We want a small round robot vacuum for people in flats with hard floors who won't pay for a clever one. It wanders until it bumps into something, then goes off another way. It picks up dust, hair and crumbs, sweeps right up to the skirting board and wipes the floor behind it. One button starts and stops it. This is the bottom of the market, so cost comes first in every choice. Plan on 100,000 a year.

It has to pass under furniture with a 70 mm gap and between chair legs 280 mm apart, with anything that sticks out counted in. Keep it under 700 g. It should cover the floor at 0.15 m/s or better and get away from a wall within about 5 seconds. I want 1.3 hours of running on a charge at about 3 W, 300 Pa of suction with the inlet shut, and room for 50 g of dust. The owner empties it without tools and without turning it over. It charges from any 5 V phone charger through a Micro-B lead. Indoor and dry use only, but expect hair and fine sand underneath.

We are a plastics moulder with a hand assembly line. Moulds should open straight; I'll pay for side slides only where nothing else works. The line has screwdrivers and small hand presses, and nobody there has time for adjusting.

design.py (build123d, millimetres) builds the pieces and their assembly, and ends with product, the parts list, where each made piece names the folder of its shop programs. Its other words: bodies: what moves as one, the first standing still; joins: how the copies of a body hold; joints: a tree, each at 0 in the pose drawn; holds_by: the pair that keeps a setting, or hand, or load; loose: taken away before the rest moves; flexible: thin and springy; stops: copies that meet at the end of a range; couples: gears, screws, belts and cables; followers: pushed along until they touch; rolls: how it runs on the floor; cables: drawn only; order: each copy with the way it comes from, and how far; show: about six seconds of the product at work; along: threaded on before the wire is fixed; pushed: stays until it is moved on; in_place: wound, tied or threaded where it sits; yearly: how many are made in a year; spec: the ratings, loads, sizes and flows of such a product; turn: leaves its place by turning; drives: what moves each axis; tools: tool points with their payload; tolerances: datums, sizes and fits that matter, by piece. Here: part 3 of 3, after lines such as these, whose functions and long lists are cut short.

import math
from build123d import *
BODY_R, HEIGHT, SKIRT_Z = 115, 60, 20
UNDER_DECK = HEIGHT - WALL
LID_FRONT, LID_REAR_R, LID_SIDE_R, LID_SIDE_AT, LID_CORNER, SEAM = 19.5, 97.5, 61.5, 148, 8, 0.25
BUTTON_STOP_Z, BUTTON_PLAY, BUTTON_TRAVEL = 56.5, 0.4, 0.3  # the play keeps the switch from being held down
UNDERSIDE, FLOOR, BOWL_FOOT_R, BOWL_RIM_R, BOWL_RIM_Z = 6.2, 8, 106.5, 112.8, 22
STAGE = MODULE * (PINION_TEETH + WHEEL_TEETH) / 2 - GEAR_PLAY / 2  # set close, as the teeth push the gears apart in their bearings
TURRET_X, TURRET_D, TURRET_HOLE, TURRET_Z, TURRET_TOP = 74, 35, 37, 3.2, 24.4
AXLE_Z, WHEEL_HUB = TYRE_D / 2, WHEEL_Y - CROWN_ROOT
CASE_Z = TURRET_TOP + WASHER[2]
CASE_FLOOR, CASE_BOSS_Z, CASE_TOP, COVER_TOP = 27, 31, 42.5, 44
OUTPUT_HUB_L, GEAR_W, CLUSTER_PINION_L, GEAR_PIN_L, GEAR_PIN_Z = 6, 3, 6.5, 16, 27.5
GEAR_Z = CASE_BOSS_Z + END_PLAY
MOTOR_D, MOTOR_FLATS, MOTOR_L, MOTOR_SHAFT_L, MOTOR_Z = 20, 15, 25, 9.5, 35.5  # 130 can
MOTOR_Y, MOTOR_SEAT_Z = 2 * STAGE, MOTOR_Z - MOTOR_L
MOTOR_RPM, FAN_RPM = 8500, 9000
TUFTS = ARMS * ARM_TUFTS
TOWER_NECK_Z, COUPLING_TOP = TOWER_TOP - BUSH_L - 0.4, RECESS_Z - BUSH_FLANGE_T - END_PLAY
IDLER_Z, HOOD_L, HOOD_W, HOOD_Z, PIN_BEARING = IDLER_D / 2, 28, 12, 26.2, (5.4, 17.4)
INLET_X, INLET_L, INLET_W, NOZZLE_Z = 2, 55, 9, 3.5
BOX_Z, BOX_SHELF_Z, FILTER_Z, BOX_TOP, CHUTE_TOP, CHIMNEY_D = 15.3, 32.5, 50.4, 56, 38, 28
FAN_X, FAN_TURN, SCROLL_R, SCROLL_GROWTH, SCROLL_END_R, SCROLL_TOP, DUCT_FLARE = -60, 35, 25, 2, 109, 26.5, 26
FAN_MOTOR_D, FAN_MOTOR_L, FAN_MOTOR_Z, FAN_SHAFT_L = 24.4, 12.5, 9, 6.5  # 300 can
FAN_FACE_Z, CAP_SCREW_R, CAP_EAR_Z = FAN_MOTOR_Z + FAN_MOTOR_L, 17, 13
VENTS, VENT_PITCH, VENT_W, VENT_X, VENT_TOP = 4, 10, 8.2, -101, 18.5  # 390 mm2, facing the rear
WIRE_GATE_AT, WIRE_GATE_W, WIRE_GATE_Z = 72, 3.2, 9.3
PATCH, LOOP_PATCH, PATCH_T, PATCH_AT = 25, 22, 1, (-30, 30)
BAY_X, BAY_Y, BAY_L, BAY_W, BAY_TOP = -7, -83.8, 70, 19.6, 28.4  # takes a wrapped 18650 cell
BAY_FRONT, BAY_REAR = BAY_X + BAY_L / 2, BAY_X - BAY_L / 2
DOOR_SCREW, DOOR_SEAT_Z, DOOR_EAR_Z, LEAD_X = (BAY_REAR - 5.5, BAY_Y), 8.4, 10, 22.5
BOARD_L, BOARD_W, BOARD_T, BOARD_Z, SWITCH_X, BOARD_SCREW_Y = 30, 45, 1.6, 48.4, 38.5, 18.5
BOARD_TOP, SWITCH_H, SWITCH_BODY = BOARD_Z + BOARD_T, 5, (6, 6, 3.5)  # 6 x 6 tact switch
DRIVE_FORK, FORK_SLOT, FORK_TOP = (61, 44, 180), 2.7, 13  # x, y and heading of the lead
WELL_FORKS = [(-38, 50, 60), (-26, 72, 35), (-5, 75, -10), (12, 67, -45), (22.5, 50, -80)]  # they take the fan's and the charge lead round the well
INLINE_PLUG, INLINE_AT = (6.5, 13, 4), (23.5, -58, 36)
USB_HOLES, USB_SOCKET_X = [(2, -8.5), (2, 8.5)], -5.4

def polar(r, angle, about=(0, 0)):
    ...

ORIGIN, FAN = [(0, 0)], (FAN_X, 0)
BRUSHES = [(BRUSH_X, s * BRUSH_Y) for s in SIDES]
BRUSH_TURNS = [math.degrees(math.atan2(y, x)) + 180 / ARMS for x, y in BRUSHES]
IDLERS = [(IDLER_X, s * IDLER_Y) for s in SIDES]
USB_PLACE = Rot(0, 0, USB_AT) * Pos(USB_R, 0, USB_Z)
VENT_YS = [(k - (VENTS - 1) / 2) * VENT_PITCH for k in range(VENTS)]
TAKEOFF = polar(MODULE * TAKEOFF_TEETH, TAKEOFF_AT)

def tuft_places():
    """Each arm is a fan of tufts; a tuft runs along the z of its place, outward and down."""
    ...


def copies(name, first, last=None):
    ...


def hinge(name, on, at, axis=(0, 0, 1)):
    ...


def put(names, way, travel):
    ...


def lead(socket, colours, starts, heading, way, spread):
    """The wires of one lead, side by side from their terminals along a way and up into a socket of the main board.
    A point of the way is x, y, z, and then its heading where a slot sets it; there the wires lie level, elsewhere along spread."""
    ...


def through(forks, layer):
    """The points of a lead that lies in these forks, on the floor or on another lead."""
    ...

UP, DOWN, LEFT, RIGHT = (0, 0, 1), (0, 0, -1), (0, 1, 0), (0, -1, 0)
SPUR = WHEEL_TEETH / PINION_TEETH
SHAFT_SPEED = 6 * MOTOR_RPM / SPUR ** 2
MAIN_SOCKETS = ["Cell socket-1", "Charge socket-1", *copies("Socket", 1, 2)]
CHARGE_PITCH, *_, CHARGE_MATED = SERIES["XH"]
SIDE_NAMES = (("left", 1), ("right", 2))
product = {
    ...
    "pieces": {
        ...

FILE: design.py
        "Loop patch": {"bought": "sew-on loop tape 22 x 22", "material": "fabric", "finish": "white fabric", "grams": 0.2},
    },
    "bodies": {
        "frame": ["Base-1"],
        "button": ["Button-1"],
        "plunger": ["Switch plunger-1"],
        "swivel": ["Turret cup-1", "Turret cap-1", *copies("Small screw", 8, 9)],
        "drive axle": ["Axle-1", "Crown gear-1", "Wheel-1", *copies("Tyre", 1, 2)],
        "drive shaft": ["Drive shaft-1", "Turret pinion-1", "Output gear-1", "Take-off pulley-1"],
        "cluster": ["Cluster gear-1"],
        "drive rotor": ["Drive rotor-1", "Pinion-1"],
        "take-off": ["Take-off pulley-2", "Take-off shaft-1"],
        **{f"{side} brush": [f"Brush {part}-{k}" for part in ("pulley", "shaft", "coupling", "hub")] + copies("Bristle tuft", TUFTS * (k - 1) + 1, TUFTS * k) for side, k in SIDE_NAMES},
        **{f"{side} idler": [f"Idler-{k}"] for side, k in SIDE_NAMES},
        "fan": ["Fan rotor-1", "Impeller-1"],
        "mop": ["Mop cloth-1", "Mop backing-1", *copies("Loop patch", 1, 2)],
    },
    "joins": [
        ["Lid-1", "Upper shell-1", "snap"], ["Box cover-1", "Dust box-1", "snap"], ["Dust box-1", "Upper shell-1", "rests"],
        ["Tact switch-1", "Main board-1", "solder"], ["Cell pad-1", "Battery door-1", "glue"], ["Motor pad-1", "Base-1", "glue"],
        ["Filter mesh-1", "Filter frame-1", "weld"],  # PP on PP, by ultrasound
        *[[socket, "Main board-1", "solder"] for socket in MAIN_SOCKETS], ["Charge socket-2", "Charging board-1", "solder"],
        ["Micro-B socket-1", "Charging board-1", "solder"], ["Charger-1", "Main board-1", "solder"],
        ["Cell plug-1", "Cell socket-1", "press"],
        *[[f"{plug}-{k}", f"{socket}-{k}", "press"] for plug, socket in (("Plug", "Socket"), ("Charge plug", "Charge socket")) for k in (1, 2)],  # they pull out of a friction lock
        ["Inlet gasket-1", "Base-1", "glue"], ["Fan gasket-1", "Fan cover-1", "glue"],
        ["Pinion-1", "Drive rotor-1", "press"], ["Impeller-1", "Fan rotor-1", "press"], ["Gear pin-1", "Gearbox case-1", "press"],
        *[[gear, "Drive shaft-1", "press"] for gear in ("Turret pinion-1", "Output gear-1", "Take-off pulley-1")],
        ["Take-off pulley-2", "Take-off shaft-1", "press"],
        ["Crown gear-1", "Axle-1", "press"], ["Wheel-1", "Axle-1", "press"],
        ["Tyre-1", "Crown gear-1", "press"], ["Tyre-2", "Wheel-1", "press"],  # a tyre is stretched over its wheel's lugs
        *[[f"{hub}-{k}", f"Brush shaft-{k}", "press"] for k in (1, 2) for hub in ("Brush pulley", "Brush coupling")],
        *[[f"Brush hub-{k}", f"Brush coupling-{k}", "snap"] for k in (1, 2)],
        *[join for k in (1, 2) for join in ([f"Idler pin-{k}", "Base-1", "snap"], [f"Hook patch-{k}", "Base-1", "glue"], [f"Loop patch-{k}", "Mop backing-1", "sew"])],
        ["Mop cloth-1", "Mop backing-1", "sew"],
        *[[f"Bristle tuft-{k + 1}", f"Brush hub-{k // TUFTS + 1}", "press"] for k in range(2 * TUFTS)],  # its staple bites into the hole's wall
    ],
    # All plain bearings and gears are greased. The brush bushes lie loose in their seats, shut in at both ends.
    "joints": [
        hinge("swivel", "frame", (TURRET_X, 0, CASE_Z)),
        hinge("drive axle", "swivel", (TURRET_X, 0, AXLE_Z), LEFT),
        hinge("drive shaft", "frame", (TURRET_X, 0, CASE_TOP)),
        hinge("cluster", "frame", (TURRET_X, STAGE, GEAR_Z)),
        hinge("drive rotor", "frame", (TURRET_X, MOTOR_Y, MOTOR_Z)),
        hinge("take-off", "frame", (TURRET_X + TAKEOFF[0], TAKEOFF[1], CASE_TOP)),
        *[hinge(f"{side} brush", "frame", (*BRUSHES[k - 1], TOWER_NECK_Z)) for side, k in SIDE_NAMES],
        *[hinge(f"{side} idler", "frame", (*IDLERS[k - 1], IDLER_Z), LEFT) for side, k in SIDE_NAMES],
        hinge("fan", "frame", (*FAN, FAN_FACE_Z)),
        {"name": "button", "type": "slide", "on": "frame", "moves": "button", "at": [SWITCH_X, 0, HEIGHT], "axis": list(DOWN), "range": [-BUTTON_PLAY, BUTTON_TRAVEL],
         "holds_by": "hand"},  # it lies on the plunger, whose spring lifts it again
        {"name": "plunger", "type": "slide", "on": "frame", "moves": "plunger", "at": [SWITCH_X, 0, BOARD_TOP + SWITCH_H], "axis": list(DOWN), "range": [0, BUTTON_TRAVEL],
         "holds_by": ["Switch plunger-1", "Tact switch-1"]},
        {"name": "mop", "type": "slide", "on": "frame", "moves": "mop", "at": [PATCH_AT[0], 0, UNDERSIDE - PATCH_T], "axis": list(DOWN), "range": [0, 20],
         "loose": True},  # it peels off the hook patches
    ],
    "stops": [{"joint": "button", "at": -BUTTON_PLAY, "between": ["Button-1", "Upper shell-1"]},
              {"joint": "plunger", "at": BUTTON_TRAVEL, "between": ["Switch plunger-1", "Tact switch-1"]}],
    "couples": [
        {"follows": "cluster", "drive": "drive shaft", "ratio": -SPUR, "between": ["Cluster gear-1", "Output gear-1"]},
        {"follows": "drive rotor", "drive": "cluster", "ratio": -SPUR, "between": ["Pinion-1", "Cluster gear-1"]},
        {"follows": "take-off", "drive": "drive shaft", "ratio": -1, "between": ["Take-off pulley-2", "Take-off pulley-1"]},
        {"follows": "left brush", "drive": "drive shaft", "between": ["Brush pulley-1", "Take-off pulley-1"], "belt": "Belt-1"},
        {"follows": "right brush", "drive": "take-off", "between": ["Brush pulley-2", "Take-off pulley-2"], "belt": "Belt-2"},
    ],
    # The turret is a differential: the pinion's teeth turn the crown gear by two thirds of (swivel - drive shaft). The one motor rolls the wheels,
    # and swings the turret once the body is held back with about 0.9 N; cloth, scraper and idlers take about 0.3.
    "followers": [{"joint": "drive axle", "between": ["Crown gear-1", "Turret pinion-1"], "pushed": True},
                  {"joint": "plunger", "between": ["Switch plunger-1", "Button-1"], "toward": -1}],
    "rolls": {"along": [1, 0, 0], "wheels": [["drive axle", "Tyre-1", "Tyre-2"], ["left idler", "Idler-1"], ["right idler", "Idler-2"]], "driven_by": "drive axle"},
    "drives": [
        {"joint": "drive shaft", "by": ["Drive motor-1", "Drive rotor-1"], "rated": 0.015, "peak": 0.065, "speed": SHAFT_SPEED, "brake": False},
        {"joint": "fan", "by": ["Fan motor-1", "Fan rotor-1"], "rated": 0.0008, "peak": 0.0027, "speed": 6 * FAN_RPM, "brake": False},
    ],
    # The core pins of the bores that set the gears' centres are held close, so that the teeth keep their mesh and the gear pin its grip.
    "tolerances": {
        "Gearbox case": {"features": [{"at": [0, STAGE, GEAR_PIN_Z + 1], "size": [-0.06, 0.01]}]},
        **{name: {"features": [{"at": [0, 0, z], "size": [-0.05, 0.03]}]} for name, z in (("Gearbox cover", CASE_TOP), ("Cluster gear", GEAR_W), ("Turret cup", CASE_Z))},
    },
    "tools": [{"on": "Dust box-1", "at": [INLET_X, 0, CHUTE_TOP], "payload_kg": 0.05}],
    # Rails: VBUS, 5 V 0.5 A from the Micro-B socket, by the charge lead (JST XH) to J4 and the charger U1; VBAT, 3.0 to 4.2 V, from the cell by the cell lead
    # (plus, minus, thermistor) to BT1 and the slow 2 A fuse F1.
    # The charge lead is wired pole to pole, so either end fits either board: red (VBUS) on pole 1, black (ground) on pole 2.
    # Drive motor: 0.35 A, 1.3 A stalled, switched by Q1 over the shunt R12, drive lead on J2. Fan motor: 0.45 A, 1.2 A stalled, switched by Q2 over the shunt R13, fan lead on J3.
    # The button SW1 goes to the controller U2, which starts the motors one after the other and stops both. It reads both shunts: when a jammed motor has drawn
    # over 0.75 A for half a second, it cuts both until the next press. Its program is no part of this design.
    # There is no brake, encoder or other sensor. Each lead has the slack to lift the upper shell 80, and its loop lies between the fence and the turret, well under the belts.
    # A dab of hot-melt holds the leads in each fork and in the scroll's slot
    "cables": [
        *lead("cell", ("red", "black", "yellow"), [(LEAD_X + k * 1.3, BAY_Y, BAY_TOP) for k in (-1, 0, 1)], UP,
              [(LEAD_X, BAY_Y + 9, 35.5), *[(INLINE_AT[0], INLINE_AT[1] + k * 7, INLINE_AT[2], *LEFT) for k in (-1, 1)], (28, -38, 28), (30, -20, 14), (30, 0, 10),
               (30, 16, 10, *LEFT), (30, 23, 17, *UP), (30, 16, 24), (30, -4, 27)], (1, 0, 0)),
        *lead("fan", ("black", "red"), [(*polar(FAN_MOTOR_D / 2, 45 - k * 3.2, FAN), FAN_MOTOR_Z + 0.7) for k in (-1, 1)], (1, 1, 0),
              [(*polar(20, 58, FAN), 9.4), *[(*polar(SCROLL_R + r, WIRE_GATE_AT, FAN), (FLOOR + WIRE_GATE_Z) / 2, *polar(1, WIRE_GATE_AT), 0) for r in (3, 10)],
               *through(WELL_FORKS, 0), (22, 30, 9, *RIGHT), (22, -14, 9, *RIGHT), (22, -21, 16, *UP), (22, -14, 23), (22, 4, 27)], (-1, 0, 0)),
        *lead("charge", ("red", "black"), [tuple((USB_PLACE * Pos(USB_SOCKET_X, k * CHARGE_PITCH / 2, BOARD_T + CHARGE_MATED)).position) for k in (-1, 1)], UP,
              [(-31, 88, 41), (-24, 84, 30), (-17, 78, 15), *through(WELL_FORKS[2:], 1), (25.5, 30, 10, *RIGHT), (25.5, -21, 10, *RIGHT), (25.5, -28, 17, *UP),
               (25.5, -21, 24), (25.5, -6, 28)], (-0.7, -0.7, 0)),
        *lead("drive", ("black", "red"), [(TURRET_X + k * 3.5, MOTOR_Y + 6.2, MOTOR_SEAT_Z - 0.9) for k in (-1, 1)], LEFT,
              [*through([DRIVE_FORK], 0), (44, 36, 10), (36, 16, 10), (35, -22, 10), (40, -29, 12), (45, -22, 15), (44, -4, 22), (45, 7, 30)], (0, 0, 1)),
    ],
    "order": [
        put("Base-1", UP, 10),
        *[step for k in (1, 2) for step in ({"group": f"idler {k}", "steps": [put(f"Idler-{k}", UP, 10), put(f"Idler pin-{k}", LEFT, 22)]}, put(f"@idler {k}", DOWN, 30))],
        put("Scraper-1", UP, 20), put("Clamp strip-1", UP, 20), put(copies("Small screw", 10, 12), UP, 15), put("Inlet gasket-1", UP, 15),

        {"group": "drive unit", "steps": [
            put("Gearbox case-1", UP, 10),
            {"group": "turret", "steps": [
                put("Turret cup-1", UP, 10),
                {"group": "shaft", "steps": [put("Drive shaft-1", UP, 10), put("Turret pinion-1", DOWN, 10)]}, put("@shaft", DOWN, 50), put("Thrust washer-1", UP, 30)]},
            put("@turret", DOWN, 45), put("Output gear-1", UP, 25), put("Gear pin-1", UP, 20),
            {"group": "motor", "steps": [put(["Drive motor-1", "Drive rotor-1"], UP, 10), put("Pinion-1", UP, 12)]}, put("@motor", UP, 40),
            put("Cluster gear-1", UP, 20),
            {"group": "cover", "steps": [put("Gearbox cover-1", UP, 10), put("Take-off shaft-1", DOWN, 20), put("Take-off pulley-2", UP, 10)]}, put("@cover", UP, 20),
            put(copies("Small screw", 6, 7), UP, 15), put("Take-off pulley-1", UP, 10),
            # the turret is closed last, so that an anvil can back the drive shaft while its gears are pressed on
            {"group": "axle", "steps": [
                put("Axle-1", UP, 10), put("Crown gear-1", LEFT, 12), put("Wheel-1", RIGHT, 10), put("Tyre-1", LEFT, 10), put("Tyre-2", RIGHT, 10)]},
            put("@axle", DOWN, 25), put("Turret cap-1", DOWN, 15), put(copies("Small screw", 8, 9), DOWN, 15)]},
        put("@drive unit", UP, 50), put(copies("Large screw", 7, 10), UP, 25),
        *[step for k in (1, 2) for step in ({"group": f"spindle {k}", "steps": [put(f"Brush shaft-{k}", UP, 10), put(f"Brush coupling-{k}", DOWN, 12), put(f"Brush bush-{k + 2}", UP, 45)]},
                                              put(f"@spindle {k}", DOWN, 50))],
        put(copies("Brush bush", 1, 2), UP, 12), put(copies("Brush pulley", 1, 2), UP, 10),
        {"put": ["Belt-1"], "in_place": "wound"}, {"put": ["Belt-2"], "in_place": "wound"},  # endless belts, stretched over the flanges
        put("Motor pad-1", UP, 20), put(["Fan motor-1", "Fan rotor-1"], UP, 25), put("Fan motor cap-1", UP, 20), put(copies("Small screw", 13, 14), UP, 20), put("Impeller-1", UP, 15),
        put("Fan cover-1", UP, 25), put(copies("Small screw", 15, 18), UP, 15), put("Fan gasket-1", UP, 10),
        {"group": "charging port", "steps": [put("Charging board-1", UP, 10), put("Charge socket-2", UP, 10), put("Micro-B socket-1", UP, 10)]}, put("@charging port", UP, 15),
        put(copies("Small screw", 3, 4), UP, 15), put("Charge plug-2", UP, 10),
        {"put": ["Inline plug-1"], "in_place": "threaded"},  # two halves crimped on the cell lead, which pull out through the bay's roof
        {"group": "top", "steps": [
            put("Upper shell-1", UP, 10), put("Button-1", DOWN, 45),
            {"group": "board", "steps": [put("Main board-1", UP, 10), put(["Tact switch-1", "Switch plunger-1"], UP, 10), put([*MAIN_SOCKETS, "Charger-1"], DOWN, 10)]}, put("@board", DOWN, 45),
            put(copies("Small screw", 1, 2), DOWN, 45), put(["Cell plug-1", "Charge plug-1", *copies("Plug", 1, 2)], DOWN, 35)]},
        put("@top", UP, 50), put(copies("Large screw", 1, 6), DOWN, 45),
        put("Battery cell-1", DOWN, 25),
        {"group": "door", "steps": [put("Battery door-1", UP, 10), put("Cell pad-1", UP, 10)]},
        {"put": ["@door"], "turn": {"at": [BAY_FRONT + 1.7, BAY_Y, FLOOR + 0.1], "axis": list(LEFT), "angle": -5}, "path": [[-4.5, 0, -0.4], [0, 0, -15]]},
        put("Small screw-5", DOWN, 15),
        {"group": "box", "steps": [
            put("Dust box-1", UP, 10), {"group": "filter", "steps": [put("Filter frame-1", UP, 10), put("Filter mesh-1", DOWN, 12)]}, put("@filter", UP, 20), put("Box cover-1", UP, 25)]},
        put("@box", UP, 50),
        {"put": ["Lid-1"], "turn": {"at": [LID_FRONT, 0, UNDER_DECK], "axis": list(LEFT), "angle": 15}, "path": [[-5, 0, 1.4], [0, 0, 20]]},
        *[step for k in (1, 2) for step in (
            {"group": f"brush {k}", "steps": [put(f"Brush hub-{k}", UP, 10), *[
                put(f"Bristle tuft-{TUFTS * (k - 1) + n + 1}", Plane(Rot(0, 0, BRUSH_TURNS[k - 1]) * root).z_dir, 10) for n, root in enumerate(tuft_places())]]},
            put(f"@brush {k}", DOWN, 15))],
        put(copies("Hook patch", 1, 2), DOWN, 10),
        {"group": "mop", "steps": [put("Mop backing-1", UP, 10), put("Mop cloth-1", DOWN, 10), put(copies("Loop patch", 1, 2), UP, 10)]}, put("@mop", DOWN, 10),
    ],
    "show": [
        {"move": {"button": BUTTON_TRAVEL}, "seconds": 0.3}, {"move": {"button": 0}, "light": True, "seconds": 0.3},
        {"move": {"drive shaft": -1440, "fan": 2160}, "seconds": 2.4, "steady": True},
        {"move": {"drive shaft": -1800, "swivel": -360, "fan": 3240}, "seconds": 1.2, "steady": True},
        {"move": {"drive shaft": -2880, "fan": 4860}, "seconds": 1.8, "steady": True},
    ],
    "spec": {
        "size": [2 * BODY_R, 2 * BODY_R, HEIGHT],
        "grams": 500,
        "volts": 3.7, "watts": 3, "run_hours": 1.3,
        "flows": [{"of": "air", "bar": 0.003, "in": [INLET_X, 0, FLOOR], "out": [VENT_X - 4, VENT_YS[2], FLOOR], "bore": 3}],  # the suction with the inlet shut; open, 190 Pa draw 1.7 litres a second through the filter fabric
    },
}
